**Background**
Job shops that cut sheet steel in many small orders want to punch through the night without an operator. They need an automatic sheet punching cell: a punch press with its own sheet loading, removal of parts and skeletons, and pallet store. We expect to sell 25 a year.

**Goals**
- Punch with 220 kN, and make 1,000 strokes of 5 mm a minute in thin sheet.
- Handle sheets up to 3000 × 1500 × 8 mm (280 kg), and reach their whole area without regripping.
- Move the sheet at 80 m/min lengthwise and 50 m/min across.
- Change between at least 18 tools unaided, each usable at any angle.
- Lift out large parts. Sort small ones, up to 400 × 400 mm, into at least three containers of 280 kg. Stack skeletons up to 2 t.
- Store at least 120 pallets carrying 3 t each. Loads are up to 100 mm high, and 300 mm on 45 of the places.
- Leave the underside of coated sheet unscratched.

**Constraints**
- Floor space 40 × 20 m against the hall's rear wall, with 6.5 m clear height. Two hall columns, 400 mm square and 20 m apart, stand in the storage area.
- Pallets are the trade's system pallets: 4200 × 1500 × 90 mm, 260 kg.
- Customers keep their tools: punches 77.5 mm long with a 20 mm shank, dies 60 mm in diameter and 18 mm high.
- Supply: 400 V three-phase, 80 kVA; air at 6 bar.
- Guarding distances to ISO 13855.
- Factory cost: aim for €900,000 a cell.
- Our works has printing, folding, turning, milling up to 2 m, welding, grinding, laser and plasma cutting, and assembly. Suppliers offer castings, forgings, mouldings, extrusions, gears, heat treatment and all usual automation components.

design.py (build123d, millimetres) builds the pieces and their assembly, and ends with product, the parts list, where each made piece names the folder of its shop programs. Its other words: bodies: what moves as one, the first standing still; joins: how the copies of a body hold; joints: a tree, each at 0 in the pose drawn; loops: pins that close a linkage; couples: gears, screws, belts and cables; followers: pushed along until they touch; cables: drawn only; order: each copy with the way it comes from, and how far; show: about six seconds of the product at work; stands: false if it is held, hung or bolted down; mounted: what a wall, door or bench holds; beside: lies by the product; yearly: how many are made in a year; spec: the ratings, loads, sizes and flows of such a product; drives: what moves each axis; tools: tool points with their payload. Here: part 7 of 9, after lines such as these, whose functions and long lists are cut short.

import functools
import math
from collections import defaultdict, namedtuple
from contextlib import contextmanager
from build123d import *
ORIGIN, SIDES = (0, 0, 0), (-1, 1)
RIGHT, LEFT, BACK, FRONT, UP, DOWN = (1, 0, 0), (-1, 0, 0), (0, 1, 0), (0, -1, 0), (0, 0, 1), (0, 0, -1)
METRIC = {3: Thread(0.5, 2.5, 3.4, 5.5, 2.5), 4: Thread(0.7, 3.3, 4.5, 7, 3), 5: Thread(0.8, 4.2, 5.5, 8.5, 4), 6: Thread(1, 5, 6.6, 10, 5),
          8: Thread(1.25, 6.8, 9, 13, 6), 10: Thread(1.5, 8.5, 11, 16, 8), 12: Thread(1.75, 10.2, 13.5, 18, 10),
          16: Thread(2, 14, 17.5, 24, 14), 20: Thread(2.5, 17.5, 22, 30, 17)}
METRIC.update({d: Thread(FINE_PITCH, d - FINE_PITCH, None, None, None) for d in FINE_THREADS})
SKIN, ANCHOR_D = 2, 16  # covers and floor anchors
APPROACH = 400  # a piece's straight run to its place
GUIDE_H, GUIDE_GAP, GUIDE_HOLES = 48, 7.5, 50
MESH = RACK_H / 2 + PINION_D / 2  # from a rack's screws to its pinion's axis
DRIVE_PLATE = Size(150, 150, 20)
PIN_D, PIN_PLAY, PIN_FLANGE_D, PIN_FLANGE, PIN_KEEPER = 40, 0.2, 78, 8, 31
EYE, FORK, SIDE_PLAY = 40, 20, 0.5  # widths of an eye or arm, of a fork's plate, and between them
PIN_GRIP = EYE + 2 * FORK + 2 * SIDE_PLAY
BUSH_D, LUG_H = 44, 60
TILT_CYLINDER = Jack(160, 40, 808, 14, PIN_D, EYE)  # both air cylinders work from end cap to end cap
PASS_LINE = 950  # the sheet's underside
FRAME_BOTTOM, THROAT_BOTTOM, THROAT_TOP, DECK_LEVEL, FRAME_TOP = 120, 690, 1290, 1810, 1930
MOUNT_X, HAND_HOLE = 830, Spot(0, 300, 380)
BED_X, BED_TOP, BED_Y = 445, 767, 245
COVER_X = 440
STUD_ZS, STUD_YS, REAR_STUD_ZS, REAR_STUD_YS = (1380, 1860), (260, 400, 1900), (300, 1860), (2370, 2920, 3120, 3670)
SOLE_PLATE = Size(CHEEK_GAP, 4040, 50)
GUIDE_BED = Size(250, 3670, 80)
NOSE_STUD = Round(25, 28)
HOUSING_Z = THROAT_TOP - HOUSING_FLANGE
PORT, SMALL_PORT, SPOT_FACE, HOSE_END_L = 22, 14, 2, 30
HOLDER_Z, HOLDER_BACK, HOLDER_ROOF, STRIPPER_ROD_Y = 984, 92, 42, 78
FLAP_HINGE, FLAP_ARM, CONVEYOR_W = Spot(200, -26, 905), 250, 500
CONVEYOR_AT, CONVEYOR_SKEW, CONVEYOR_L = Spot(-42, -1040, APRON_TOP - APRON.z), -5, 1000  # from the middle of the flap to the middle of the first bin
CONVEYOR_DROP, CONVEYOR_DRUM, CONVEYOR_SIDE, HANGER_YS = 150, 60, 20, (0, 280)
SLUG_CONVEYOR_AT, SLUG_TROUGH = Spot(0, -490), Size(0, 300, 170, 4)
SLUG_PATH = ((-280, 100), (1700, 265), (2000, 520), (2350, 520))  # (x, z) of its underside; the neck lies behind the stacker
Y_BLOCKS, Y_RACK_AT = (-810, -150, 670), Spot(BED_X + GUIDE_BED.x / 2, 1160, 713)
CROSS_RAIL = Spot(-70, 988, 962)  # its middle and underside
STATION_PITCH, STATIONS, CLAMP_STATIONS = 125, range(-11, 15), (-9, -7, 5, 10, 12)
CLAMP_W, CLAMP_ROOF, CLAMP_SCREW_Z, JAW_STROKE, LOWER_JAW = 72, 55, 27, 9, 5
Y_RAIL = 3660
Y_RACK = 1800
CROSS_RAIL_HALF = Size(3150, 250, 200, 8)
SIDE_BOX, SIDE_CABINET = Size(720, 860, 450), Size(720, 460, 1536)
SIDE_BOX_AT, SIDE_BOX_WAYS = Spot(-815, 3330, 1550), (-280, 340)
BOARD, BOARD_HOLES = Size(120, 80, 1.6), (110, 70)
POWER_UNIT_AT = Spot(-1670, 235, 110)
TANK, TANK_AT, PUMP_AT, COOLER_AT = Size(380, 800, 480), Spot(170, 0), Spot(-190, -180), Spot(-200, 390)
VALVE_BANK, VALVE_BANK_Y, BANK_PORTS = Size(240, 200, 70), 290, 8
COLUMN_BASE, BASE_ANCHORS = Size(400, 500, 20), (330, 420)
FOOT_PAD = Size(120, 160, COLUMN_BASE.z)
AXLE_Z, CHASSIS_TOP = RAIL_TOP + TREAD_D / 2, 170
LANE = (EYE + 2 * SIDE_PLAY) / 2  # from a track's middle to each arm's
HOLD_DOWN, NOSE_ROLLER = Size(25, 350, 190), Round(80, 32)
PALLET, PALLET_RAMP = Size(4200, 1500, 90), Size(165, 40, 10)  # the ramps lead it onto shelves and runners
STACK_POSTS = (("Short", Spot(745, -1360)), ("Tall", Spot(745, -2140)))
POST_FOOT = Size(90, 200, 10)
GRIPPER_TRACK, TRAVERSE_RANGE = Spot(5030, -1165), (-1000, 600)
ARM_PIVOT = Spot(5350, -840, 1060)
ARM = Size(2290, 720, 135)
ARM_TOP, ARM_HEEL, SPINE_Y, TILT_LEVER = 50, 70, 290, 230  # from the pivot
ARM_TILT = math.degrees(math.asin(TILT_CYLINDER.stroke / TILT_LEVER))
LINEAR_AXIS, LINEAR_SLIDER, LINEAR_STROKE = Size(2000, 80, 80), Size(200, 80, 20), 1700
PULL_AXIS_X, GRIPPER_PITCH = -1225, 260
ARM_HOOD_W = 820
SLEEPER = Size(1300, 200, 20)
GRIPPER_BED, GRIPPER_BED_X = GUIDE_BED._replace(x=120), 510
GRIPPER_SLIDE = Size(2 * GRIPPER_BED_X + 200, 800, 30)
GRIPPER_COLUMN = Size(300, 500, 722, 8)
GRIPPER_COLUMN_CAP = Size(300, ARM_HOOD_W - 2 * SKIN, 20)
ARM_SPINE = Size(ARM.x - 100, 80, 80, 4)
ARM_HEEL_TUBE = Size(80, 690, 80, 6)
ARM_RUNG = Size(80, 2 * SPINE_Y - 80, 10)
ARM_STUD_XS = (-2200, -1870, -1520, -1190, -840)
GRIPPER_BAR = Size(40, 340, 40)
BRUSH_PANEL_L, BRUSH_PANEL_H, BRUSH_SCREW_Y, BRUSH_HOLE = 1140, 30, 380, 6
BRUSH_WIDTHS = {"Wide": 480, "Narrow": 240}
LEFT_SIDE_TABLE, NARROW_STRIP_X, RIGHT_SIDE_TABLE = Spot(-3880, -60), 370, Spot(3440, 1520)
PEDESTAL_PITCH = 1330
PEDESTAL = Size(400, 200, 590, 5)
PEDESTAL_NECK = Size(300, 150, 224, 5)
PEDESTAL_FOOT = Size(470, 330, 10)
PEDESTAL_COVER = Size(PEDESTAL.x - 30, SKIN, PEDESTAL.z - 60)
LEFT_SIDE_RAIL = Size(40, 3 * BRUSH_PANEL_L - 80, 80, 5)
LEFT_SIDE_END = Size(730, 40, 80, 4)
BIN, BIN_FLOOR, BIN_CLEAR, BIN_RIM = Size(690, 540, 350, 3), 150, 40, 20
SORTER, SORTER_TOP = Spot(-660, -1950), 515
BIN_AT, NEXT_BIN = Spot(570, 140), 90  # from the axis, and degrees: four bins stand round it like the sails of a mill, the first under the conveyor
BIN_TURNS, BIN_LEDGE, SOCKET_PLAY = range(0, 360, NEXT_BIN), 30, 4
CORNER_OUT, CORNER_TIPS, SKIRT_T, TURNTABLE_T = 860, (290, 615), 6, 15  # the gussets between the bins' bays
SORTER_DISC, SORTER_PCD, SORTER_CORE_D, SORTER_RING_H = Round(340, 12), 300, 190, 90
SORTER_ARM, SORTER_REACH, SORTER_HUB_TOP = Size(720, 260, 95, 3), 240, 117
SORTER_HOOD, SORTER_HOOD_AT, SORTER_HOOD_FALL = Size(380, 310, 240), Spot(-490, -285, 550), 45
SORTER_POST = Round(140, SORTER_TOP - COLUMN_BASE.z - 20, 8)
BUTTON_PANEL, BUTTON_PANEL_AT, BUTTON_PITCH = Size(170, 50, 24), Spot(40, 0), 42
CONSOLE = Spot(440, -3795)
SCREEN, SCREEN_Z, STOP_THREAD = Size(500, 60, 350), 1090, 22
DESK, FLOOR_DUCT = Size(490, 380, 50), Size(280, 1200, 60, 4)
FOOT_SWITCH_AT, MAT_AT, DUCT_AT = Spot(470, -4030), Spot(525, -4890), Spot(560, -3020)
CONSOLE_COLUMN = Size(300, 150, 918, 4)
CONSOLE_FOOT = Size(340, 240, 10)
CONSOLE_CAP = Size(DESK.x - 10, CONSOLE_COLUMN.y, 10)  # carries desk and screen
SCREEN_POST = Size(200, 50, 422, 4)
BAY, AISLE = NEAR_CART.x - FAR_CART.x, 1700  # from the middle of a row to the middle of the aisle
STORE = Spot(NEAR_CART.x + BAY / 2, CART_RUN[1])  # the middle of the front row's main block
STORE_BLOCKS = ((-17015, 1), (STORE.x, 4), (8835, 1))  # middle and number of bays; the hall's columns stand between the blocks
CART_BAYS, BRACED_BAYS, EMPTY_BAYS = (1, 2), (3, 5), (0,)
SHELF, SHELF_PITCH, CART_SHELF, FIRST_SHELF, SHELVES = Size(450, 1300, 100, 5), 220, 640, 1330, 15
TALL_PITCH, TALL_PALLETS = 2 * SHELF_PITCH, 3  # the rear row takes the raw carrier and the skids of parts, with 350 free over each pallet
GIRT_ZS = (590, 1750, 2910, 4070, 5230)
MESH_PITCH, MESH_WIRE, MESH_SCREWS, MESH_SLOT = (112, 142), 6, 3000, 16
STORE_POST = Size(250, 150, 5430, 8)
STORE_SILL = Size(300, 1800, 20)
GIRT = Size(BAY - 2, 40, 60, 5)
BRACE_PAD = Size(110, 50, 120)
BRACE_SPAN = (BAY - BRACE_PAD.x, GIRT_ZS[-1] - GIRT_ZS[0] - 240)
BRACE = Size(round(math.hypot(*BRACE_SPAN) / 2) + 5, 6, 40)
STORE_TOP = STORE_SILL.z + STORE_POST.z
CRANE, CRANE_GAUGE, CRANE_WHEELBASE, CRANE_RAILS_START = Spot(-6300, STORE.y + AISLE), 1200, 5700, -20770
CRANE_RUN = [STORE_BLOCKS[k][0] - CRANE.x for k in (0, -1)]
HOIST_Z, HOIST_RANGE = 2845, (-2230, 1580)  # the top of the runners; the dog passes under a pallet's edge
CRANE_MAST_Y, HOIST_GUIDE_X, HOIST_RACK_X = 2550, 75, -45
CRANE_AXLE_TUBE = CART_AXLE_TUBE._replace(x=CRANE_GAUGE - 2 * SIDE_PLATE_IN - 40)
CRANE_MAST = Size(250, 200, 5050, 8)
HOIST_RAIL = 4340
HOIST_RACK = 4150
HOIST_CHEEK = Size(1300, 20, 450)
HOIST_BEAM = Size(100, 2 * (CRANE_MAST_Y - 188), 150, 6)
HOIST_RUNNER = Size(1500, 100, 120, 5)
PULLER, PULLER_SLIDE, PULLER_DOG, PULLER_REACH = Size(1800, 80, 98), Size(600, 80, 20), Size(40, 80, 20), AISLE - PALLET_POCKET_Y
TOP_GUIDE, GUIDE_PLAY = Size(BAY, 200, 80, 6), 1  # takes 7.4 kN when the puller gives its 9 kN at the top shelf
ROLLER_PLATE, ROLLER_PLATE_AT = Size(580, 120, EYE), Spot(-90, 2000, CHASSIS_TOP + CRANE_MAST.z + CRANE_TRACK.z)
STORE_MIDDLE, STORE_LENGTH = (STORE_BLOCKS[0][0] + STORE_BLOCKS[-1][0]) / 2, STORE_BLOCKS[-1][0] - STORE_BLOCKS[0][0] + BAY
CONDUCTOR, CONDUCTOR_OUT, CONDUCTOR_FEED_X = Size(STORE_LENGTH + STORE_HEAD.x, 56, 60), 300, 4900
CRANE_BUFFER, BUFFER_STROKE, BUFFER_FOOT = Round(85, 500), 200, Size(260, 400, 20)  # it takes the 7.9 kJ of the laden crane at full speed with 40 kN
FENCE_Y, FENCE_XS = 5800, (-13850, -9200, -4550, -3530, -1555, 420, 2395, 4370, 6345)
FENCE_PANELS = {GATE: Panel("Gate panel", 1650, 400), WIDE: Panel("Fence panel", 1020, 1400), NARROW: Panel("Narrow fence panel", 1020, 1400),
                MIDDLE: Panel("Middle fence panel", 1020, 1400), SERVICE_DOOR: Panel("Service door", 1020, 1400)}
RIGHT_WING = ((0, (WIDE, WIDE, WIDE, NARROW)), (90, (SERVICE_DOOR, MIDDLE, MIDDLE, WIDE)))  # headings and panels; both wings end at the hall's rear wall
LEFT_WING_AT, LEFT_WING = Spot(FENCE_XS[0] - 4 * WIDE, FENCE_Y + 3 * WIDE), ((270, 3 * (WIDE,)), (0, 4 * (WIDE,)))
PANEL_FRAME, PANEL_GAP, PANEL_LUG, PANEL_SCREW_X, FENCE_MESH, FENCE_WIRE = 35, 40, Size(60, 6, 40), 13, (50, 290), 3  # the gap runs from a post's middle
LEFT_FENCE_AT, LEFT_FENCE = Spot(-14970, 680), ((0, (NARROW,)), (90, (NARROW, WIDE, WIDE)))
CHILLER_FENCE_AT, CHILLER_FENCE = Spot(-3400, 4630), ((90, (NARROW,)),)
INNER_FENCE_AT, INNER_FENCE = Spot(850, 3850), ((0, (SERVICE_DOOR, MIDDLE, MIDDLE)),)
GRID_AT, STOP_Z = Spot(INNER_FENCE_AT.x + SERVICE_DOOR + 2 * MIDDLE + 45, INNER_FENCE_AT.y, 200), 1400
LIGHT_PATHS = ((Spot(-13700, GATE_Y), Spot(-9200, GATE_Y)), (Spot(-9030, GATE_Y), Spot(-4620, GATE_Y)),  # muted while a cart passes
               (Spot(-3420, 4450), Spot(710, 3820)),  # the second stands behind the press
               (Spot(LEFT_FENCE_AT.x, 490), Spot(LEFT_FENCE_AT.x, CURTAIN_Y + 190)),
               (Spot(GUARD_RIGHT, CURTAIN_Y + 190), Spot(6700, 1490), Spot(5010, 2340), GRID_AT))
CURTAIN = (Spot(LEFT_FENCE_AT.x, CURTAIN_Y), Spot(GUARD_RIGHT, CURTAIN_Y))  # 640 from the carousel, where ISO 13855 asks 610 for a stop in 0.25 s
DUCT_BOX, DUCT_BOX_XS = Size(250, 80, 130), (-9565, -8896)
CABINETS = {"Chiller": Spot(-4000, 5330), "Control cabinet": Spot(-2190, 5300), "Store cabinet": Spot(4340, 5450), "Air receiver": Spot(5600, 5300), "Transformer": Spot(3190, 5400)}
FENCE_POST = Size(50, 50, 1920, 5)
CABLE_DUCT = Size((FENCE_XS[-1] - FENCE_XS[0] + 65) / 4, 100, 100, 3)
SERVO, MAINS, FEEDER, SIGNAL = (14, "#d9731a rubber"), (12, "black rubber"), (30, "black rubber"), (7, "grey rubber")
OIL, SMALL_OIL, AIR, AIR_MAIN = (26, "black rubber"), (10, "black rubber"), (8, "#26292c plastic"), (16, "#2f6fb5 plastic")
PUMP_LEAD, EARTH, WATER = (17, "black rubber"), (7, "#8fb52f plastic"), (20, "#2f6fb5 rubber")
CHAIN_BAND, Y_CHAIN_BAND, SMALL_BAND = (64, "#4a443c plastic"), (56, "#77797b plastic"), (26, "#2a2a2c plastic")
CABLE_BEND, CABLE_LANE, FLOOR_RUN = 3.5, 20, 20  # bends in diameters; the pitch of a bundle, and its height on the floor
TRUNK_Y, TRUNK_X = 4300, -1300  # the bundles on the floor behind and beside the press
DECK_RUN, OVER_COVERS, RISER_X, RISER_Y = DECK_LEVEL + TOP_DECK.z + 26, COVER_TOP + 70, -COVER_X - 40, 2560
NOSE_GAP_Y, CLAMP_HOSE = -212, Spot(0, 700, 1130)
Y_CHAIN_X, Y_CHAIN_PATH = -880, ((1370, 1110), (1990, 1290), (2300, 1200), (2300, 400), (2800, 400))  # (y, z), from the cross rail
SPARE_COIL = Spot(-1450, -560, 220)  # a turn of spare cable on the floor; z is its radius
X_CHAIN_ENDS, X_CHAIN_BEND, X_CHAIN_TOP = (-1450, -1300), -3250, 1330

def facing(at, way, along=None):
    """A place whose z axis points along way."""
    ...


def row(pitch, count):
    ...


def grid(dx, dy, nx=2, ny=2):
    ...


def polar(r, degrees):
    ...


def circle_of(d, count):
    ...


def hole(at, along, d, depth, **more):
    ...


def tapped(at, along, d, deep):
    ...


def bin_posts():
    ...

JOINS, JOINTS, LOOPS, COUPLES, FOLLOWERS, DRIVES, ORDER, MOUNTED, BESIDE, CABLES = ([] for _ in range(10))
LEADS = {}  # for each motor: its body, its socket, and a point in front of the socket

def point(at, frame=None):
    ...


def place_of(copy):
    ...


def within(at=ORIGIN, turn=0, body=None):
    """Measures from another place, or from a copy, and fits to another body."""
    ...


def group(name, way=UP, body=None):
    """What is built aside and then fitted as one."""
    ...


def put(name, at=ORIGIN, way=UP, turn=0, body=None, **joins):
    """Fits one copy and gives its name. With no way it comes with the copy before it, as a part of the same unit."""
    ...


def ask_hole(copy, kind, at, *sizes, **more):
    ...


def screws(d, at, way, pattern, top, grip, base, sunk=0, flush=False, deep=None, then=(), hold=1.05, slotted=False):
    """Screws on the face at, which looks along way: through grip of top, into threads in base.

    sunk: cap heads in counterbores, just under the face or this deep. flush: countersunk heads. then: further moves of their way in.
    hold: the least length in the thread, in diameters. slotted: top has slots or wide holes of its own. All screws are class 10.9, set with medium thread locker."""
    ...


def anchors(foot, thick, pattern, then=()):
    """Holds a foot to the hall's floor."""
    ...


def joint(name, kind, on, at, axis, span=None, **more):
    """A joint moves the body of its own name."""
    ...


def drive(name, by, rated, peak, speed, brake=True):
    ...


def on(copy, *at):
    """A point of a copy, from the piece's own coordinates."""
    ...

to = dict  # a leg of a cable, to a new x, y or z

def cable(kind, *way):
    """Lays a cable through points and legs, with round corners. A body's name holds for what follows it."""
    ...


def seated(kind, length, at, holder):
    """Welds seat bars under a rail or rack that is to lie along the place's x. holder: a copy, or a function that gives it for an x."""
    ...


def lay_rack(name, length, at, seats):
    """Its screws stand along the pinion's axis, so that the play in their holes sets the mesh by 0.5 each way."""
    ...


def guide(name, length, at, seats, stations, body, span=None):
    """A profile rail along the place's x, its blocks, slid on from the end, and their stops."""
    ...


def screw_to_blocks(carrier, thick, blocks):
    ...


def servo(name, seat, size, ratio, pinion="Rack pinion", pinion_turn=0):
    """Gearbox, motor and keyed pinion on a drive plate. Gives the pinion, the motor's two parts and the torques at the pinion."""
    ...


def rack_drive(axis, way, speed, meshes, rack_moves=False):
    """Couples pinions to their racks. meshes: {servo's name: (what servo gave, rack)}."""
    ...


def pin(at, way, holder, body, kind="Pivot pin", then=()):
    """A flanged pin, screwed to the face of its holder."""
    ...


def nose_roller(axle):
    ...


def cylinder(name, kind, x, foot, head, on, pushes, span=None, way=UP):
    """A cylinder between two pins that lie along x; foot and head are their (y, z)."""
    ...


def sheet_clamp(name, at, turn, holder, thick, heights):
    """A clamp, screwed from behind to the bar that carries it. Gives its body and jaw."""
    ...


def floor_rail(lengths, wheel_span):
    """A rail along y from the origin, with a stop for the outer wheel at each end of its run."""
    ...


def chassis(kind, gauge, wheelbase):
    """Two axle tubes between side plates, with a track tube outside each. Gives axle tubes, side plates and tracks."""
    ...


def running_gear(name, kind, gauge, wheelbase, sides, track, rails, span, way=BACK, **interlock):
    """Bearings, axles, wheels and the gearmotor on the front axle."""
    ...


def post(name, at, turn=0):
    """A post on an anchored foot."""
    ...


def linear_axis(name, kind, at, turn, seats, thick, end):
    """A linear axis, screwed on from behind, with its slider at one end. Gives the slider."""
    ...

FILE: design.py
def build_gripper():
    bed_top = SLEEPER.z + GUIDE_BED.z
    slide_z, column_y = bed_top + GUIDE_H, ARM_PIVOT.y - GRIPPER_TRACK.y
    slide_top, rack_z = slide_z + GRIPPER_SLIDE.z, bed_top - BED_TOP + Y_RACK_AT.z
    with within(GRIPPER_TRACK):
        ys = row((GUIDE_BED.y - SLEEPER.y) / 2, 3)
        with group("gripper track"):
            sleepers = [put("Sleeper", (0, y, 0)) for y in ys]
            beds = [put("Gripper bed", (s * GRIPPER_BED_X, 0, SLEEPER.z), weld=sleepers) for s in SIDES]
        for sleeper in sleepers:
            anchors(sleeper, SLEEPER.z, grid(500, 0), [(0, 0, 120)])
        for s in SIDES:
            cover = put("Track cover", (0, s * GUIDE_BED.y / 4, SLEEPER.z))
            screws(6, (0, ys[1 + s], SLEEPER.z + SKIN), UP, grid(830, 0), cover, SKIN, sleepers[1 + s], deep=23)
            screws(6, (0, s * 50, SLEEPER.z + SKIN), UP, grid(830, 0), cover, SKIN, sleepers[1], deep=23, then=[(0, 0, 120)])
        blocks = [b for s, bed in zip(SIDES, beds) for b in guide("Y rail", Y_RAIL, facing((s * GRIPPER_BED_X, 0, bed_top), UP, BACK), bed, [column_y + y for y in row(640, 2)], "gripper traverse", s < 0 and TRAVERSE_RANGE)]
        bar = lay_rack("Y rack", Y_RACK, facing((GRIPPER_BED_X + GRIPPER_BED.x / 2, column_y + sum(TRAVERSE_RANGE) / 2, rack_z), RIGHT), beds[1])
        joint("gripper traverse", "slide", "frame", (GRIPPER_BED_X, column_y, slide_z), BACK, TRAVERSE_RANGE)

    # From here the origin is under the pivot, and y runs to the right, so that the pins lie along x.
    to_track, cap_top = GRIPPER_TRACK.x - ARM_PIVOT.x, slide_top + GRIPPER_COLUMN.z + GRIPPER_COLUMN_CAP.z
    foot = (TILT_LEVER, slide_top + LUG_H)
    lever_pin = lambda tilt: (polar(TILT_LEVER, -tilt)[0], ARM_PIVOT.z + polar(TILT_LEVER, -tilt)[1])
    with within((*ARM_PIVOT[:2], 0), -90, "gripper traverse"):
        with group("gripper column"):
            slide = put("Gripper slide", (0, to_track, slide_z), turn=90)
            column = put("Gripper column", (0, -50, slide_top), turn=90, weld=slide)
            cap = put("Gripper column cap", (0, -50, cap_top - GRIPPER_COLUMN_CAP.z), turn=90, weld=column)
            posts = [put("Arm post", (s * (SPINE_Y + 2 * LANE), 0, ARM_PIVOT.z), weld=cap) for s in SIDES]
            fork = [put("Fork lug", (s * (PIN_GRIP - FORK) / 2, *foot), weld=slide) for s in SIDES][-1]
            seat = put("Drive plate", facing((0, to_track + GRIPPER_SLIDE.x / 2 + DRIVE_PLATE.z, rack_z + MESH), FRONT), BACK, weld=slide)
            traverse = servo("gripper traverse", seat, "Short", 10)
        screw_to_blocks(slide, GRIPPER_SLIDE.z, blocks)
        rack_drive("gripper traverse", LEFT, 1000, {"gripper traverse": (traverse, bar)})
        joint("gripper arm", "hinge", "gripper traverse", (0, 0, ARM_PIVOT.z), RIGHT)
        with within((0, 0, ARM_PIVOT.z), (-ARM_TILT, 0, 0), "gripper arm"), group("gripper arm"), within(turn=90):
            lever = build_gripper_arm()
        for s, holder in zip(SIDES, posts):
            pin((s * (SPINE_Y + LANE + PIN_GRIP / 2), 0, ARM_PIVOT.z), (s, 0, 0), holder, "gripper traverse", then=[(0, 0, APPROACH)])
        drive("gripper tilt", cylinder("gripper tilt", "Tilt", 0, foot, lever_pin(ARM_TILT), "gripper traverse", "gripper arm", (0, TILT_CYLINDER.stroke), BACK), 11300, 11300, 40)
        pin((PIN_GRIP / 2, *foot), RIGHT, fork, "gripper traverse")
        pin((PIN_GRIP / 2, *lever_pin(ARM_TILT)), RIGHT, lever, "gripper arm")
    with within(ARM_PIVOT, body="gripper traverse"):
        with group("arm hood"):
            roof = put("Arm hood top")
            sides = [put("Arm hood side", (0, s * (ARM_HOOD_W - SKIN) / 2, 0), (0, s, 0), weld=roof) for s in SIDES]
        for s, side in zip(SIDES, sides):
            screws(8, (-50, s * ARM_HOOD_W / 2, cap_top - 10 - ARM_PIVOT.z), (0, s, 0), grid(240, 0), side, SKIN, cap, hold=2)


def build_gripper_arm():
    """The arm reaches along -x from its pivot. Gives the lever that holds the cylinder's pin."""
    spine_top = ARM_TOP - SKIN
    spine_z, rung_z = spine_top - ARM_SPINE.z, spine_top - 20
    heel = put("Arm heel tube", (-ARM_HEEL - ARM_HEEL_TUBE.x / 2, 0, spine_z))
    spines = [put("Arm spine", (-ARM_HEEL - ARM_HEEL_TUBE.x - ARM_SPINE.x / 2, s * SPINE_Y, spine_z), weld=heel) for s in SIDES]
    studs = [put("Nose stud", facing((x, s * (SPINE_Y + ARM_SPINE.y / 2), spine_z + 20), (0, s, 0)), (0, s, 0), weld=spine) for s, spine in zip(SIDES, spines) for x in ARM_STUD_XS]
    rungs = {x: put("Arm rung", (PULL_AXIS_X + x, 0, rung_z), weld=spines) for x in row(1600, 2)}
    lever = [put("Tilt lever", Pos(TILT_LEVER, -s * (PIN_GRIP - FORK) / 2, 0) * facing(ORIGIN, RIGHT, FRONT), RIGHT, weld=heel) for s in SIDES][-1]
    for s, eye_plate in [(s, put("Arm lug", facing((0, s * SPINE_Y, 0), RIGHT), RIGHT, weld=heel)) for s in SIDES]:
        put("Pivot bush", facing((0, s * SPINE_Y - EYE / 2, 0), BACK), (0, s, 0), press=eye_plate)
    slider = linear_axis("gripper pull", "Belt", (PULL_AXIS_X, 0, rung_z), (180, 0, 0), rungs, ARM_RUNG.z, -1)
    bar_x, bar_z = PULL_AXIS_X - LINEAR_STROKE / 2 + 35, rung_z - LINEAR_AXIS.z - LINEAR_SLIDER.z - GRIPPER_BAR.z
    with within(body="gripper pull"):
        bar = put("Gripper bar", (bar_x, 0, bar_z), DOWN)
        screws(8, (bar_x, 0, bar_z), DOWN, grid(0, 50), bar, GRIPPER_BAR.z, slider, sunk=20, deep=12)
        for n, y in enumerate(row(GRIPPER_PITCH, 2), 1):
            sheet_clamp(f"gripper jaw {n}", (bar_x - GRIPPER_BAR.x / 2, y, PASS_LINE - ARM_PIVOT.z), -90, bar, GRIPPER_BAR.x, (CLAMP_SCREW_Z,))
    with group("arm cover"):
        cover = put("Gripper arm cover", (-ARM_HEEL - ARM.x / 2, 0, ARM_TOP))
        put("Arm tip", (-ARM_HEEL - ARM.x - SKIN / 2, 0, ARM_TOP - ARM.z), LEFT, weld=cover)
    for copy in studs:
        with within(copy):
            screws(6, (0, 0, NOSE_STUD.z + SKIN), UP, [(0, 0)], cover, SKIN, copy, deep=14)
    return lever


# ---------------------------------------------------------------- assembly: brush side tables

def side_table(side, at, panels, strips):
    """strips: the middle of each strip of panels, by its kind."""
    top = PASS_LINE - LOWER_JAW - 1  # the gripper's jaws pass over it
    rail_z = top - BRUSH_PANEL_H - LEFT_SIDE_RAIL.z
    with within(at):
        with group("side table"):
            feet, pedestals, necks = [], [], []
            for y in row(PEDESTAL_PITCH, 3):
                feet.append(put("Pedestal foot", (0, y, 0)))
                pedestals.append(put("Pedestal", (0, y, PEDESTAL_FOOT.z), weld=feet[-1]))
                cap = put("Pedestal cap", (0, y, PEDESTAL_FOOT.z + PEDESTAL.z), weld=pedestals[-1])
                necks.append(put("Pedestal neck", (0, y, rail_z - PEDESTAL_NECK.z), weld=cap))
            rails = {x: put(f"{side} side rail", (x, 0, rail_z), weld=necks) for x in row(BRUSH_WIDTHS["Wide"] / 2, 2)}
            middle = 0 if len(strips) == 1 else (LEFT_SIDE_END.x - BRUSH_WIDTHS["Wide"]) / 2
            ends = [put(f"{side} side end", (middle, s * (panels * BRUSH_PANEL_L / 2 - 20), rail_z), weld=rails.values()) for s in SIDES]
            if "Narrow" in strips:
                rails[strips["Narrow"]] = put(f"{side} side rail", (strips["Narrow"], 0, rail_z), weld=ends)
        for foot in feet:
            anchors(foot, PEDESTAL_FOOT.z, [(-200, -135), (200, 135)], [(0, 0, 680)])
        for pedestal in pedestals:
            with within(pedestal):
                cover = put("Pedestal cover", (0, -(PEDESTAL.y + SKIN) / 2, (PEDESTAL.z - PEDESTAL_COVER.z) / 2), FRONT)
                screws(5, (0, -PEDESTAL.y / 2 - SKIN, PEDESTAL.z / 2), FRONT, grid(PEDESTAL_COVER.x - 40, PEDESTAL_COVER.z - 40), cover, SKIN, pedestal, deep=12)
        for kind, x in strips.items():
            for y in row(BRUSH_PANEL_L, panels):
                panel = put(f"{kind} brush panel", (x, y, top - BRUSH_PANEL_H))
                for s in SIDES:
                    rail_x = x if kind == "Narrow" else s * BRUSH_WIDTHS["Wide"] / 4
                    spot = (rail_x, y + s * BRUSH_SCREW_Y, top)
                    screws(5, spot, UP, [(0, 0)], panel, BRUSH_PANEL_H, rails[rail_x], sunk=24, deep=10, slotted=True)
                    ask_hole(panel, hole, spot, BRUSH_HOLE, BRUSH_PANEL_H + 0.5)


def build_side_tables():
    side_table("Left", LEFT_SIDE_TABLE, 3, {"Wide": 0, "Narrow": NARROW_STRIP_X})
    side_table("Right", RIGHT_SIDE_TABLE, 4, {"Wide": 0})
    for kind, at in STACK_POSTS:
        post(f"{kind} stack post", at)


# ---------------------------------------------------------------- assembly: bin carousel

def button_panel(at=ORIGIN):
    with within(at), group("button panel"):
        panel = put("Button panel")
        put("Emergency stop", (-BUTTON_PITCH, 0, BUTTON_PANEL.z))
    return panel


def parts_bin(**joins):
    """A bin whose legs stand on z = 0. Gives the legs."""
    floor = BIN_FLOOR - BIN_CLEAR
    tub = put("Bin tub", (0, 0, floor), turn=(180, 0, 0), **joins)
    ends = {s: put("Bin end", (s * (BIN.x + BIN.wall) / 2, 0, floor), weld=tub) for s in SIDES}
    return [put("Bin post", (x, y, 0), weld=ends[math.copysign(1, x)]) for x, y in bin_posts()]


def build_bins():
    """The turntable hangs from the drive, which stands on a post inside its column."""
    with within(SORTER):
        with group("carousel", [(0, -2500, 0)]):
            foot = put("Column base")
            cap = put("Sorter post cap", (0, 0, COLUMN_BASE.z + SORTER_POST.z), weld=put("Sorter post", (0, 0, COLUMN_BASE.z), weld=foot))
            with group("turntable", [(0, 0, 700)], "sorter"):
                quarters = []
                for turn in BIN_TURNS:
                    quarters.append(put("Turntable", (0, 0, BIN_FLOOR - TURNTABLE_T), turn=turn, weld=quarters[-1:]))
                    put("Turntable skirt", (0, 0, BIN_CLEAR), DOWN, turn, weld=quarters[-1])
                JOINS.append([quarters[0], quarters[-1], "weld"])
                disc = put("Sorter disc", (0, 0, SORTER_TOP - SORTER_DISC.z), weld=put("Sorter column", (0, 0, BIN_FLOOR), weld=quarters))
            for turn, *ledges in zip(BIN_TURNS, quarters, quarters[1:] + quarters[:1]):
                with group("bin", [(0, 0, 700)], "sorter"), within(turn=turn), within(BIN_AT._replace(z=BIN_CLEAR), 90):
                    parts_bin(rests=ledges)
            with within((0, 0, SORTER_TOP)):
                motor = [put("Sorter case"), put("Sorter output", way=None, body="sorter")]
                screws(10, (0, 0, SORTER_HUB_TOP), UP, circle_of(160, 6), motor[0], SORTER_HUB_TOP, cap, sunk=62, deep=23)
                with within(body="sorter"):
                    screws(10, (0, 0, 20), UP, circle_of(SORTER_PCD, 6), motor[1], 20, disc, sunk=True, deep=16)
                joint("sorter", "hinge", "frame", (0, 0, SORTER_RING_H / 2), UP)
        anchors(foot, COLUMN_BASE.z, grid(*BASE_ANCHORS), [(0, 0, 600)])
        with group("sorter arm"):
            arm = put("Sorter arm", (-SORTER_REACH, 0, SORTER_TOP + SORTER_HUB_TOP + SORTER_ARM.wall), turn=180)
            with within(SORTER_HOOD_AT):
                hood = put("Sorter hood", way=FRONT, weld=arm)
                for s in SIDES:
                    put("Sorter hood side", (s * (SORTER_HOOD.x - SKIN) / 2, 0, 0), (s, 0, 0), weld=hood)
                with within((0, 0, SORTER_HOOD.z - SORTER_HOOD_FALL / 2), (math.degrees(math.atan2(SORTER_HOOD_FALL, SORTER_HOOD.y)), 0, 0)):
                    screws(4, BUTTON_PANEL_AT._replace(z=-SKIN), DOWN, grid(2 * BUTTON_PITCH, 38), hood, SKIN, button_panel(BUTTON_PANEL_AT), hold=2)
        with within(arm):
            screws(8, (-SORTER_REACH, 0, 0), UP, circle_of(204, 4), arm, SORTER_ARM.wall, motor[0], hold=2)
    drive("sorter", motor, 530, 1200, 30)


# ---------------------------------------------------------------- assembly: console

def build_console():
    desk_top = CONSOLE_FOOT.z + CONSOLE_COLUMN.z + CONSOLE_CAP.z + SKIN
    with within(CONSOLE):
        with group("console"):
            foot = put("Console foot", (0, 40, 0))
            column = put("Console column", (0, 0, CONSOLE_FOOT.z), weld=foot)
            cap = put("Console cap", (25, 0, CONSOLE_FOOT.z + CONSOLE_COLUMN.z), weld=column)
            upright = put("Screen post", (25, 25, desk_top - SKIN), weld=cap)
            desk = put("Console desk", (25, (CONSOLE_COLUMN.y - DESK.y) / 2, desk_top), [(0, 0, 600)], weld=cap)
            put("Grommet", facing((0, CONSOLE_COLUMN.y / 2, CONSOLE_FOOT.z + 40), BACK), BACK)
        anchors(foot, CONSOLE_FOOT.z, [(x, 82) for x in row(260, 2)])
        drawer = put("Keyboard drawer", (25, -205, desk_top - SKIN - 42), FRONT)
        screws(5, (25, -205, desk_top), UP, grid(420, 0), desk, SKIN, drawer, hold=2)
        with within(facing((80, 25 - SCREEN_POST.y / 2, desk_top + 90), FRONT)):
            put("Emergency stop")
            ask_hole(upright, tapped, ORIGIN, STOP_THREAD, SCREEN_POST.wall + 3)
        with within((15, -SCREEN.y / 2, SCREEN_Z)):
            panel = put("Operator panel", way=FRONT)
            bezel = put("Screen bezel", (-35, 2 - SCREEN.y / 2, 15), None, glue=panel)
            put("Screen glass", (-35, 1.5 - SCREEN.y / 2, 28.5), None, glue=bezel)
            put("Emergency stop", facing((SCREEN.x / 2 - 42, -SCREEN.y / 2, SCREEN.z - 45), FRONT), FRONT)
            with within(facing((10, SCREEN.y / 2, SCREEN.z / 2), BACK)):  # VESA 100
                for x, y in grid(100, 100):
                    ask_hole(upright, hole, (x, y, SCREEN_POST.y), 12, SCREEN_POST.wall + 1)  # lets the head in
                screws(4, (0, 0, SCREEN_POST.wall), UP, grid(100, 100), upright, SCREEN_POST.wall, panel, then=[(0, 0, SCREEN_POST.y)])
    put("Foot switch", FOOT_SWITCH_AT, FRONT)
    BESIDE.append(put("Floor mat", MAT_AT))
    with within(DUCT_AT), group("floor duct"):
        duct = put("Floor duct", (0, 0, FLOOR_DUCT.z))
        tabs = [put("Foot pad", ((FLOOR_DUCT.x + FOOT_PAD.x) / 2, y, 0), weld=duct) for y in row(900, 2)]
    for tab in tabs:
        anchors(tab, FOOT_PAD.z, [(0, 0)])


# ---------------------------------------------------------------- assembly: pallet store

def store_frame(x, levels, braced=()):
    """Two posts on a sill, with their shelves. braced: the sides on which a cross brace meets it. Gives posts, shelves and the braces' pads."""
    post_y = (SHELF.y + STORE_POST.y) / 2
    with group("store frame"):
        sill = put("Store sill", (x, 0, 0))
        posts = [put("Store post", (x, s * post_y, STORE_SILL.z), weld=sill) for s in SIDES]
        shelves = [put("Shelf", (x, 0, z - SHELF.z), [(0, 0, STORE_POST.z + 200 - z)], weld=posts) for z in levels]
        pads = {(-s, k): put("Brace pad", (x + s * BRACE_PAD.x / 2, -post_y - (STORE_POST.y + BRACE_PAD.y) / 2, (GIRT_ZS[0] + GIRT_ZS[-1] + k * BRACE_SPAN[1] - BRACE_PAD.z) / 2), FRONT, weld=posts[0])
                for s in braced for k in SIDES}
    anchors(sill, STORE_SILL.z, grid(220, 1720))
    return posts, shelves, pads


def fill_bay(x, places):
    """places: the height and the two shelves of each pallet. They come in from the aisle."""
    for n, (z, *shelves) in enumerate(places):
        put("Pallet", (x, 0, z), None if n else [(0, AISLE, 0)], rests=shelves)


def bay_front(x, face, heights, uprights):
    """The girts between two posts, and the mesh on them."""
    girts = [put("Girt", (x, face - GIRT.y / 2, z - GIRT.z / 2), FRONT) for z in heights]
    for girt, z in zip(girts, heights):
        for s, upright in zip(SIDES, uprights):
            with within(facing((x + s * (BAY / 2 - 55), face, z), FRONT)):
                for spot in grid(60, 0):
                    ask_hole(girt, hole, (*spot, GIRT.y), METRIC[8].head + 3, GIRT.wall + 1)  # lets the head in
                screws(8, (0, 0, GIRT.wall), UP, grid(60, 0), girt, GIRT.wall, upright, then=[(0, 0, GIRT.y)])
    for n, pair in enumerate(zip(heights, heights[1:])):
        mesh = put("Store mesh", (x, face - GIRT.y, sum(pair) / 2), FRONT)
        for s, girt, z in zip(SIDES, girts[n:], pair):
            screws(5, (x, face - GIRT.y - MESH_WIRE, z - s * GIRT.z / 4), FRONT, grid(MESH_SCREWS, 0), mesh, MESH_WIRE, girt, deep=10, slotted=True)


def build_store():
    """Gives the four posts that stand at each x."""
    face = -SHELF.y / 2 - STORE_POST.y
    bays = [middle + x for middle, count in STORE_BLOCKS for x in row(BAY, count)]
    xs, braced = sorted({x + s * BAY / 2 for x in bays for s in SIDES}), [bays[k] for k in BRACED_BAYS]
    levels, tall = ([CART_SHELF, *range(FIRST_SHELF, FIRST_SHELF + SHELVES * SHELF_PITCH, pitch)] for pitch in (SHELF_PITCH, TALL_PITCH))
    with within((0, STORE.y, 0)):
        frames = {x: store_frame(x, levels, [s for s in SIDES if x + s * BAY / 2 in braced]) for x in xs}
        for k, x in enumerate(bays):
            posts, shelves, pads = zip(*(frames[x + s * BAY / 2] for s in SIDES))
            if k not in EMPTY_BAYS:
                fill_bay(x, list(zip(levels, *shelves))[1:])
            bay_front(x, face, GIRT_ZS[k in CART_BAYS:], [pair[0] for pair in posts])  # a cart drives in and sets its pallet on the lowest shelves
            if k in BRACED_BAYS:
                cross_brace(x, face - BRACE_PAD.y, pads[0] | pads[1])
    with within((0, STORE.y + 2 * AISLE, 0), 180):
        rear = {x: store_frame(-x, tall) for x in xs}
        for x in (x for k, x in enumerate(bays) if k not in EMPTY_BAYS):
            fill_bay(-x, list(zip(tall, *(rear[x + s * BAY / 2][1] for s in SIDES)))[-TALL_PALLETS:])
    return {x: frames[x][0] + rear[x][0] for x in xs}


def cross_brace(x, face, pads):
    middle, slope = (GIRT_ZS[0] + GIRT_ZS[-1]) / 2, math.degrees(math.atan2(*BRACE_SPAN[::-1]))
    with within((x, face - BRACE.y / 2, middle)), group("cross brace", FRONT):
        boss = put("Mast cap", facing((0, -BRACE.y / 2, 0), FRONT))  # the same plate joins the four flats
        arms = {(i, k): put("Brace", Rot(0, -k * (90 - i * (90 - slope)), 0) * Pos(BRACE.x / 2 + 45, 0, -BRACE.z / 2), BACK, weld=boss) for i, k in pads}
    for corner, arm in arms.items():
        with within(arm):
            screws(12, (BRACE.x / 2 - 50, -BRACE.y / 2, BRACE.z / 2), FRONT, grid(50, 0), arm, BRACE.y, pads[corner], hold=1.5)


# ---------------------------------------------------------------- assembly: store crane

def build_top_guide(uprights):
    """The heads of the store's frames carry the crane's upper rail and its conductor line."""
    with group("top guide"):
        heads = {x: put("Store head", (x, CRANE.y, STORE_TOP), weld=posts) for x, posts in uprights.items()}
        lengths = []
        for x in (STORE_MIDDLE + x for x in row(TOP_GUIDE.x, math.ceil(STORE_LENGTH / TOP_GUIDE.x))):
            lengths.append(put("Top guide", (x, CRANE.y, STORE_TOP - TOP_GUIDE.z), DOWN, weld=[head for at, head in heads.items() if abs(at - x) < TOP_GUIDE.x / 2] + lengths[-1:]))
        with within((0, CRANE.y + CONDUCTOR_OUT, STORE_TOP)):
            conductor = put("Conductor line", (STORE_MIDDLE, 0, -CONDUCTOR.z), DOWN)
            for x, head in heads.items():
                screws(6, (x, 0, -6), DOWN, grid(0, CONDUCTOR.y + 26), conductor, 6, head, deep=12, slotted=True)

def build_crane():
    # In this frame y runs along the aisle, and +x points to the shelves.
    with within((CRANE_RAILS_START, CRANE.y, 0), -90):
        rails = []
        for s in SIDES:
            with within((s * CRANE_GAUGE / 2, 0, 0)):
                rails += floor_rail(6, [CRANE.x + x + k * (CRANE_WHEELBASE / 2 + BUFFER_STROKE) - CRANE_RAILS_START for k, x in zip(SIDES, CRANE_RUN)])
    for s, x in zip(SIDES, CRANE_RUN):
        reach = (CRANE_WHEELBASE + CRANE_AXLE_TUBE.y + CRANE_BUFFER.z + BUFFER_STROKE + 20) / 2
        anchors(put("Crane buffer", (CRANE.x + x + s * reach, CRANE.y, 0), turn=-90 * s), BUFFER_FOOT.z, grid(190, 330))
    face, beam_top = CRANE_MAST_Y - CRANE_MAST.y / 2, HOIST_Z - HOIST_RUNNER.z
    cheek_y, cheek_z = HOIST_BEAM.y / 2, beam_top - HOIST_BEAM.z - 10
    pinion_z = cheek_z - DRIVE_PLATE.y / 2
    rail_z, rack_z = cheek_z + (HOIST_CHEEK.z + sum(HOIST_RANGE)) / 2, CHASSIS_TOP + 45 + HOIST_RACK / 2
    with within(CRANE, -90, "crane"), group("crane"):
        _, sides, tracks = chassis("Crane", CRANE_GAUGE, CRANE_WHEELBASE)
        masts, seats = [], []
        for s in SIDES:
            sills = [put("Crane axle tube", (0, s * CRANE_MAST_Y + y, CHASSIS_TOP - CRANE_AXLE_TUBE.z), weld=sides) for y in row(CRANE_AXLE_TUBE.y, 2)]
            masts.append(put("Crane mast", (0, s * CRANE_MAST_Y, CHASSIS_TOP), turn=90 + 90 * s, weld=sills))
            seats.append((seated("rail", HOIST_RAIL, facing((HOIST_GUIDE_X, s * face, rail_z), (0, -s, 0), UP), masts[-1]),
                          seated("rack", HOIST_RACK, facing((HOIST_RACK_X, s * face, rack_z), (0, -s, 0), UP), masts[-1])))
        tie = put("Crane track", (0, 0, CHASSIS_TOP + CRANE_MAST.z), weld=masts)
        for s, head in [(s, put("Roller plate", ROLLER_PLATE_AT._replace(y=s * ROLLER_PLATE_AT.y), weld=tie)) for s in SIDES]:
            with within((0, s * ROLLER_PLATE_AT.y, ROLLER_PLATE_AT.z + ROLLER_PLATE.z)):
                for x in row(TOP_GUIDE.y + 2 * GUIDE_PLAY + NOSE_ROLLER.d, 2):
                    nose_roller(pin((x, 0, 0), UP, head, "crane", "Roller pin"))
                    ask_hole(head, hole, (x, 0, 0), PIN_D, ROLLER_PLATE.z + 1)
                if s < 0:
                    screws(6, (-CONDUCTOR_OUT, 0, 8), UP, grid(64, 70), put("Current collector", (-CONDUCTOR_OUT, 0, 0)), 8, head)
        with within((0, -CRANE_MAST_Y - CRANE_MAST.y / 2, 500)):
            screws(8, (0, -6, 400), FRONT, grid(150, 850), put("Crane cabinet", way=FRONT), 6, masts[0], deep=14)
        running_gear("crane", "Crane", CRANE_GAUGE, CRANE_WHEELBASE, sides, tracks[1], rails, CRANE_RUN)
        stations = [cheek_z + HOIST_CHEEK.z / 2 + z - rail_z for z in row(320, 2)]
        blocks = [guide("Hoist rail", *seat, stations, "crane hoist", HOIST_RANGE) for seat, _ in seats]
        racks = [lay_rack("Hoist rack", *seat) for _, seat in seats]
        joint("crane hoist", "slide", "crane", (HOIST_GUIDE_X, face, HOIST_Z), UP, HOIST_RANGE)
        with within(body="crane hoist"):
            with group("hoist frame", [(-1800, 0, 0)]):
                beams = [put("Hoist beam", (x, 0, beam_top - HOIST_BEAM.z)) for x in row(1000, 2)]
                cheeks, plates = [], []
                for s in SIDES:
                    cheeks.append(put("Hoist cheek", (HOIST_GUIDE_X, s * (cheek_y + HOIST_CHEEK.y / 2), cheek_z), (0, s, 0), 90 - 90 * s, weld=beams))
                    plates.append(put("Drive plate", facing((HOIST_RACK_X - MESH, s * cheek_y, pinion_z), (0, s, 0), (0, 0, s)), DOWN, weld=cheeks[-1]))
                    put("Hoist runner", (0, s * (PALLET.x - HOIST_RUNNER.y) / 2, beam_top), weld=beams)
                pads = [put("Arm rung", (s * 590, 0, beam_top - ARM_RUNG.z), weld=beam) for s, beam in zip(SIDES, beams)]
                meshes = {name: (servo(name, seat, "Heavy", 32), bar) for name, seat, bar in zip(("hoist right", "hoist left"), plates, racks)}
            for cheek, guides in zip(cheeks, blocks):
                screw_to_blocks(cheek, HOIST_CHEEK.y, guides)
            rack_drive("crane hoist", UP, 383, meshes)
            with within((0, 0, beam_top)):
                puller = [put("Puller axis"), put("Puller slider", (0, 0, PULLER.z), None, body="crane puller")]
                LEADS["crane puller"] = ["crane hoist", *(point((PULLER.x / 2 - x, 250, PULLER.z / 2)) for x in (245, 310))]
                joint("crane puller", "slide", "crane hoist", (0, 0, PULLER.z), RIGHT, (-PULLER_REACH, PULLER_REACH))
            for pad in pads:
                with within(pad):
                    screws(8, ORIGIN, DOWN, grid(0, 50), pad, ARM_RUNG.z, puller[0])
            drive("crane puller", puller, 7500, 9000, 333)


# ---------------------------------------------------------------- assembly: fence, light barriers and cabinets

def fence(start, runs, first=None, last=None):
    """Posts along each run, and panels on their right-hand side. first, last: posts that stand already. Gives all its posts."""
    at, spans = Vector(*start), []
    posts = [first or post("Fence post", start, runs[0][0])]
    for heading, pitch in ((heading, pitch) for heading, pitches in runs for pitch in pitches):
        spans.append((at, heading, pitch))
        at += Vector(*polar(pitch, heading))
        posts.append(last if last and (place_of(last).position - at).length < FENCE_POST.x else post("Fence post", at, heading))
    for (at, heading, pitch), *pair in zip(spans, posts, posts[1:]):
        name, z, high = FENCE_PANELS[pitch]
        with within(at, heading):
            panel = put(name, (pitch / 2, -FENCE_POST.y / 2, z), [(0, -PANEL_FRAME, 0), (0, 0, 2000)])
            for x, upright in zip((PANEL_SCREW_X, pitch - PANEL_SCREW_X), pair):
                screws(6, (x, -FENCE_POST.y / 2 - PANEL_LUG.y, z), FRONT, grid(0, high), panel, PANEL_LUG.y, upright, deep=10, slotted=True)
    return posts


def stop_station(upright, side):
    with within(upright), within(facing((side * FENCE_POST.x / 2, 0, STOP_Z), (side, 0, 0), DOWN)):
        screws(6, (0, 0, BUTTON_PANEL.z), UP, grid(BUTTON_PANEL.x - 22, 0), button_panel(), BUTTON_PANEL.z, upright, sunk=16, deep=12)


def light_path(spots, end):
    """Each end looks at its neighbour, and each mirror halfway between its two."""
    for k, at in enumerate(spots):
        neighbours = [spots[n] for n in (k - 1, k + 1) if 0 <= n < len(spots)]
        aim = sum(((Vector(*other[:2]) - Vector(*at[:2])).normalized() for other in neighbours), Vector())
        if at != GRID_AT:
            column = put(end if len(neighbours) == 1 else "Mirror column", at, turn=90 + math.degrees(math.atan2(aim.Y, aim.X)))
            anchors(column, 10, grid(160, 0))


def build_fence():
    top = POST_FOOT.z + FENCE_POST.z
    posts = fence((FENCE_XS[0], FENCE_Y, 0), [(0, [b - a for a, b in zip(FENCE_XS, FENCE_XS[1:])])])
    posts += fence((FENCE_XS[-1], FENCE_Y, 0), RIGHT_WING, first=posts[-1])[1:] + fence(LEFT_WING_AT, LEFT_WING, last=posts[0])[:-1]
    fence(CHILLER_FENCE_AT, CHILLER_FENCE)
    stop_station(fence(LEFT_FENCE_AT, LEFT_FENCE)[0], -1)
    end = fence(INNER_FENCE_AT, INNER_FENCE)[-1]
    stop_station(end, 1)
    screws(6, (GRID_AT.x + 20, GRID_AT.y, GRID_AT.z + 500), RIGHT, grid(0, 600), put("Light barrier bar", GRID_AT, RIGHT), 40, end, sunk=32, deep=12)
    middles = [x + (FENCE_XS[0] + FENCE_XS[-1]) / 2 for x in row(CABLE_DUCT.x, 6)]
    ducts = [put("Cable duct", (x, FENCE_Y, top), weld=[p for p in posts if abs(on(p, *ORIGIN).x - x) < CABLE_DUCT.x / 2]) for x in middles]
    for x in DUCT_BOX_XS:
        with within((x, FENCE_Y - CABLE_DUCT.y / 2, top + 10)):
            box = put("Muting box", way=FRONT)
            for dx in row(DUCT_BOX.x + 24, 2):
                screws(3, (dx, -4, 40), FRONT, [(0, 0)], box, 4, ducts[1 + (x + dx > middles[1] + CABLE_DUCT.x / 2)], flush=True, deep=8)
    for spots in LIGHT_PATHS:
        light_path(spots, "Light barrier")
    light_path(CURTAIN, "Light curtain")
    MOUNTED.extend(put(name, at) for name, at in CABINETS.items())  # anchored inside their plinths


# ---------------------------------------------------------------- assembly: cables and hoses

def home(cabinet, k, lane_y=TRUNK_Y):
    """The last legs along the floor, into a cabinet's plinth."""
    at, deep = CABINETS[cabinet], {"Control cabinet": 280, "Store cabinet": 230}[cabinet]
    return [to(y=lane_y + k * CABLE_LANE), to(x=at.x - 300 + k * CABLE_LANE), to(y=at.y - deep)]


def from_island(k):
    """From a port of the valve island down through the side cabinet to the floor."""
    return [on("Valve island-1", row(25, 8)[k], 0, 100), to(z=SIDE_BOX_AT.z + 190), to(y=SIDE_BOX_AT.y + SIDE_BOX_WAYS[1]), to(z=90)]


def to_bank(k, y=1100):
    """The last legs of an oil hose, up to a port of the valve bank."""
    port = on("Valve bank-1", row(28, BANK_PORTS)[k], VALVE_BANK.y / 2, 25)
    return [to(x=port.x), to(y=y), to(z=port.z), port]


def to_receiver(dx):
    """The last legs of an air main, along the floor."""
    at = CABINETS["Air receiver"]
    return [to(x=at.x + dx), to(y=at.y - 258)]


def wire_press():
    floor = lambda k: [to(z=FLOOR_RUN), to(x=TRUNK_X - k * CABLE_LANE), *home("Control cabinet", 10 - k)]
    deck = lambda k: [to(y=RISER_Y + 35 * k), to(z=OVER_COVERS), to(x=RISER_X), to(z=170), to(x=TRUNK_X + 150)]
    rise, drop = (SIDE_BOX_AT.y + y for y in SIDE_BOX_WAYS[::-1])

    # Head: valve, encoder and rotation drive, the oil for ram and stripper, and the air and lead for the spray nozzle
    cable(SERVO, *LEADS["punch turn"], to(x=70), *deck(4), *floor(0))
    cable(SIGNAL, on("Ram encoder-1", 0, 0, 70), to(z=DECK_RUN), to(x=35, y=200), *deck(3), *floor(1))
    cable(SIGNAL, on("Servo valve-1", 0, 0, 150), to(z=DECK_RUN + 40), to(x=120, y=700), *deck(5), *floor(2))
    pump, tank = on("Pump set-1", 0, 300, 245), on("Oil tank-1", 0, TANK.y / 2, 300)
    cap, housing, a, b, p, t = (on(f"Hose end-{n}", 0, 0, HOSE_END_L) for n in range(1, 7))
    for k, (end, unit, legs) in enumerate(((p, pump, [to(z=pump.z + 220), to(y=pump.y)]), (t, tank, [to(z=tank.z)]))):
        cable(OIL, end, to(y=630), to(z=DECK_RUN + 90), to(y=1100, z=DECK_RUN), *deck(k)[:-1], to(x=unit.x), to(y=1000), *legs, unit)
    for end, port in ((a, cap), (b, housing)):
        cable(OIL, end, to(y=end.y - 45), port._replace(y=port.y + 45), port)
    up_the_nose = lambda k, lane: [to(z=1530), to(y=280), to(z=DECK_RUN), *deck(lane)[:-1], *to_bank(k)]
    for k, y in enumerate(row(2 * STRIPPER_ROD_Y, 2)):
        cable(SMALL_OIL, (-22, y, 1190), to(x=-62), to(z=HOUSING_Z - 30), to(y=10 * k), to(x=-170 - 20 * k), to(y=-60, z=THROAT_TOP - 28), to(y=NOSE_GAP_Y), *up_the_nose(k, 6 + k))
    cable(SMALL_OIL, on("Small hose end-1", 0, 0, HOSE_END_L), to(x=-225), to(y=NOSE_GAP_Y, z=THROAT_TOP - 40), *up_the_nose(2, 2))
    cable(AIR, on("Valve island-1", row(25, 8)[7], 0, 100), to(z=OVER_COVERS), to(x=-130), to(z=DECK_RUN), to(y=NOSE_GAP_Y), to(z=THROAT_TOP - 20), (-40, -165, 1215),
          "stripper", on("Spray nozzle-1", 0, -15, 70), on("Spray nozzle-1", 0, -15, 18))
    cable(MAINS, on("Valve board-1", 40, -32, BOARD.z), to(z=OVER_COVERS + 20), to(x=-105), to(z=DECK_RUN), to(y=NOSE_GAP_Y), to(z=THROAT_TOP - 20), (-20, -165, 1225),
          "stripper", on("Spray nozzle-1", 32, -18, 90), on("Spray nozzle-1", 32, -18, 36))

    # Lower arm: die rotation, slug extractor, wedge, flap, conveyor and sorter
    cable(SERVO, *LEADS["die turn"], to(y=HAND_HOLE.y, z=HAND_HOLE.z), to(x=-700), *floor(3)[:1], to(x=TRUNK_X + 40), *home("Control cabinet", 11))
    cable(MAINS, on("Slug extractor-1", 0, 150, HAND_HOLE.z - FRAME_BOTTOM - SOLE_PLATE.z), to(y=HAND_HOLE.y - 25), to(x=-700), to(z=FLOOR_RUN), to(x=TRUNK_X + 100), *home("Control cabinet", 12))
    for k, y in enumerate((150, 200)):
        cable(SMALL_OIL, on("Wedge barrel-1", -38, y, 0), to(x=-220 + 20 * k), to(y=2130 + 20 * k), to(x=-380), to(z=200), *to_bank(7 - k, 880))
    cable(SIGNAL, on("Wedge barrel-1", -38, 300, 0), to(x=-180), to(y=2170), to(x=-380), to(z=FLOOR_RUN), to(x=TRUNK_X + 114), *home("Control cabinet", 26))
    for k, z in enumerate((50, 230)):
        port = on("Flap barrel-1", -28, 0, z)
        cable(AIR, *from_island(k), to(y=3100), to(x=-1020 + 15 * k, y=2950, z=FLOOR_RUN), to(y=port.y), to(z=port.z), port)
    cable(SIGNAL, on("Flap barrel-1", 0, -28, 140), to(y=-380), to(z=FLOOR_RUN), to(x=TRUNK_X + 90), *home("Control cabinet", 25))
    cable(SIGNAL, on("Button panel-3", BUTTON_PANEL.x / 2, 0, 12), to(x=SORTER.x - 270), to(y=SORTER.y - 90, z=SORTER_TOP + SORTER_HUB_TOP + 10), to(x=SORTER.x - 150), to(x=SORTER.x - 110, y=SORTER.y, z=SORTER_TOP + 180),
          to(x=SORTER.x - 65))
    cable(MAINS, on("Parts conveyor-1", -CONVEYOR_W / 2 - 30, (CONVEYOR_L - CONVEYOR_DRUM) / 2, -CONVEYOR_DROP), to(x=-400), to(z=FLOOR_RUN), to(x=TRUNK_X + 60), *home("Control cabinet", 13))
    cable(MAINS, on("Slug conveyor-1", SLUG_PATH[-1][0] - 90, SLUG_TROUGH.y / 2 + 290, SLUG_PATH[-1][1] + 95), to(y=50), to(z=FLOOR_RUN), to(x=1090), *home("Control cabinet", 27))
    coil = [to(x=SPARE_COIL.x + x, y=SPARE_COIL.y + y, z=FLOOR_RUN + 2 * k) for k, (x, y) in enumerate(circle_of(2 * SPARE_COIL.z, 10))]
    cable(MAINS, (*SORTER[:2], SORTER_TOP), to(z=COLUMN_BASE.z + 40), to(y=SORTER.y + 240), to(y=SORTER.y + 320, z=FLOOR_RUN), *coil, to(x=TRUNK_X + 80, y=-200, z=FLOOR_RUN), *home("Control cabinet", 14))

    # Cross rail: an energy chain arches back to the side cabinet, whose wall holds its fixed end
    arch = [to(y=y, z=z) for y, z in Y_CHAIN_PATH]
    arch.insert(-1, "frame")
    for x in row(150, 2):
        cable(Y_CHAIN_BAND, "press y", (Y_CHAIN_X + x, CROSS_RAIL.y + CROSS_RAIL_HALF.y / 2, Y_CHAIN_PATH[0][1]), *arch, to(y=on("Cabinet wall-1", 0, -SIDE_CABINET.y / 2, 0).y))
    for k, name in enumerate(("y left", "y right", "press x")):
        cable(SERVO, *LEADS[name], to(y=CROSS_RAIL.y + CROSS_RAIL_HALF.y / 2 + (k + 1) * CABLE_LANE, z=985), to(x=Y_CHAIN_X + (k - 1.5) * CABLE_LANE), *arch, to(y=drop), to(z=SIDE_BOX_AT.z + 250),
              to(y=rise), to(z=90), to(y=3950), to(y=4100, z=FLOOR_RUN), *home("Control cabinet", 15 + k))
    ports = [on(f"Clamp barrel-{n}", 0, 22, 45) for n in range(1, len(CLAMP_STATIONS) + 1)]
    for port in ports:
        cable(SMALL_OIL, "press x", port, to(y=port.y + 30), to(y=CLAMP_HOSE.y - 40, z=CLAMP_HOSE.z), to(y=CLAMP_HOSE.y), to(x=port.x - 100))
    cable(SMALL_OIL, "press x", CLAMP_HOSE._replace(x=ports[-1].x - 100), to(x=-1560), "press y", to(x=X_CHAIN_BEND), to(z=X_CHAIN_TOP), to(x=Y_CHAIN_X + 1.5 * CABLE_LANE), to(y=1210), *arch,
          to(y=drop), to(z=300), *to_bank(5))
    for y in row(50, 2):  # the clamps' hose lies in a chain of its own
        cable(SMALL_BAND, "press x", CLAMP_HOSE._replace(x=X_CHAIN_ENDS[0], y=CLAMP_HOSE.y + y), "press y", to(x=X_CHAIN_BEND), to(z=X_CHAIN_TOP), to(x=X_CHAIN_ENDS[1]))

    # Valve board, air, hydraulic unit, console and supplies
    board = on("Valve board-1", 0, 0, BOARD.z)
    cable(SIGNAL, board._replace(y=board.y + 32), to(z=board.z + 80), to(y=rise + 30), to(z=110), to(y=3950), to(y=4100, z=FLOOR_RUN), *home("Control cabinet", 18))
    cable(SIGNAL, board._replace(y=board.y - 32), to(z=board.z + 50), to(x=on("Valve island-1", -98, 0, 0).x))
    cable(AIR_MAIN, *from_island(4), to(y=3950), to(y=4150, z=FLOOR_RUN), *to_receiver(15))
    cable(AIR_MAIN, on("Air receiver-1", -260, 0, FLOOR_RUN), to(x=on("Store cabinet-1", 410, 0, 0).x))
    cable(PUMP_LEAD, on("Pump set-1", -40, 0, 350), to(z=POWER_UNIT_AT.z + 500), to(y=900), to(z=FLOOR_RUN), *home("Control cabinet", 4))
    cable(MAINS, on("Oil cooler-1", -80, 85, 220), to(y=900), to(z=FLOOR_RUN), *home("Control cabinet", 3))
    cable(SIGNAL, on("Oil tank-1", -80, TANK.y / 2, 400), to(y=900), to(z=FLOOR_RUN), *home("Control cabinet", 5))
    wall = on("Oil tank-1", -TANK.x / 2, 0, 0).x
    cable(OIL, on("Pump set-1", 75, 290, 170), to(x=wall))
    for z in (290, 350):
        cable(OIL, on("Oil cooler-1", 70, -45, z), to(y=on("Oil cooler-1", 0, -130, 0).y), to(x=wall))
    feed = on("Valve bank-1", -VALVE_BANK.x / 2, 0, 25)
    cable(SMALL_OIL, on("Pump set-1", 0, 220, 245), to(z=feed.z), to(y=feed.y), feed)
    cable(SIGNAL, feed._replace(y=feed.y + 70), to(x=feed.x - 50), to(y=920), to(z=FLOOR_RUN), *home("Control cabinet", 6))
    inlet = on("Console column-1", 0, CONSOLE_COLUMN.y / 2, 40)
    down_the_column = lambda dx: [on("Operator panel-1", 10 + dx, SCREEN.y / 2, SCREEN.z - 30), to(y=CONSOLE.y + 25), to(z=600), (inlet.x + dx, CONSOLE.y, 400), to(z=inlet.z), to(y=inlet.y + 60)]
    cable(SIGNAL, *down_the_column(5), (DUCT_AT.x, inlet.y + 300, FLOOR_RUN), to(y=-2300), to(x=1050), to(y=3950), to(x=COVER_X + 120), to(z=REAR_STUD_ZS[1] + 100), to(y=on("Terminal box-1", 0, 200, 0).y))
    cable(SIGNAL, on("Emergency stop-5", 0, 0, -20), to(y=CONSOLE.y + 40), to(x=CONSOLE.x + 140), to(y=CONSOLE.y))
    cable(SIGNAL, *down_the_column(20)[:2], to(z=on("Emergency stop-4", *ORIGIN).z), on("Emergency stop-4", -STOP_THREAD / 2, 0, -16))
    cable(MAINS, on("Terminal box-1", 60, 200, 100), to(y=3950), to(z=FLOOR_RUN), *home("Control cabinet", 19))
    cable(SIGNAL, *down_the_column(-5), to(x=CONSOLE.x - 220, z=FLOOR_RUN), to(y=FOOT_SWITCH_AT.y + 100), to(x=FOOT_SWITCH_AT.x - 155))
    for x, cabinet, k in ((-100, "Control cabinet", 28), (100, "Store cabinet", 0)):
        cable(FEEDER, on("Transformer-1", x, 0, 920), to(z=FLOOR_RUN), *home(cabinet, k))
    cable(MAINS, on("Chiller-1", 410, 0, FLOOR_RUN), to(x=on("Control cabinet-1", -1000, 0, 0).x))
    for z in (325, 385):
        cable(WATER, on("Chiller-1", 430, 0, z), to(x=on("Control cabinet-1", -1020, 0, 0).x))
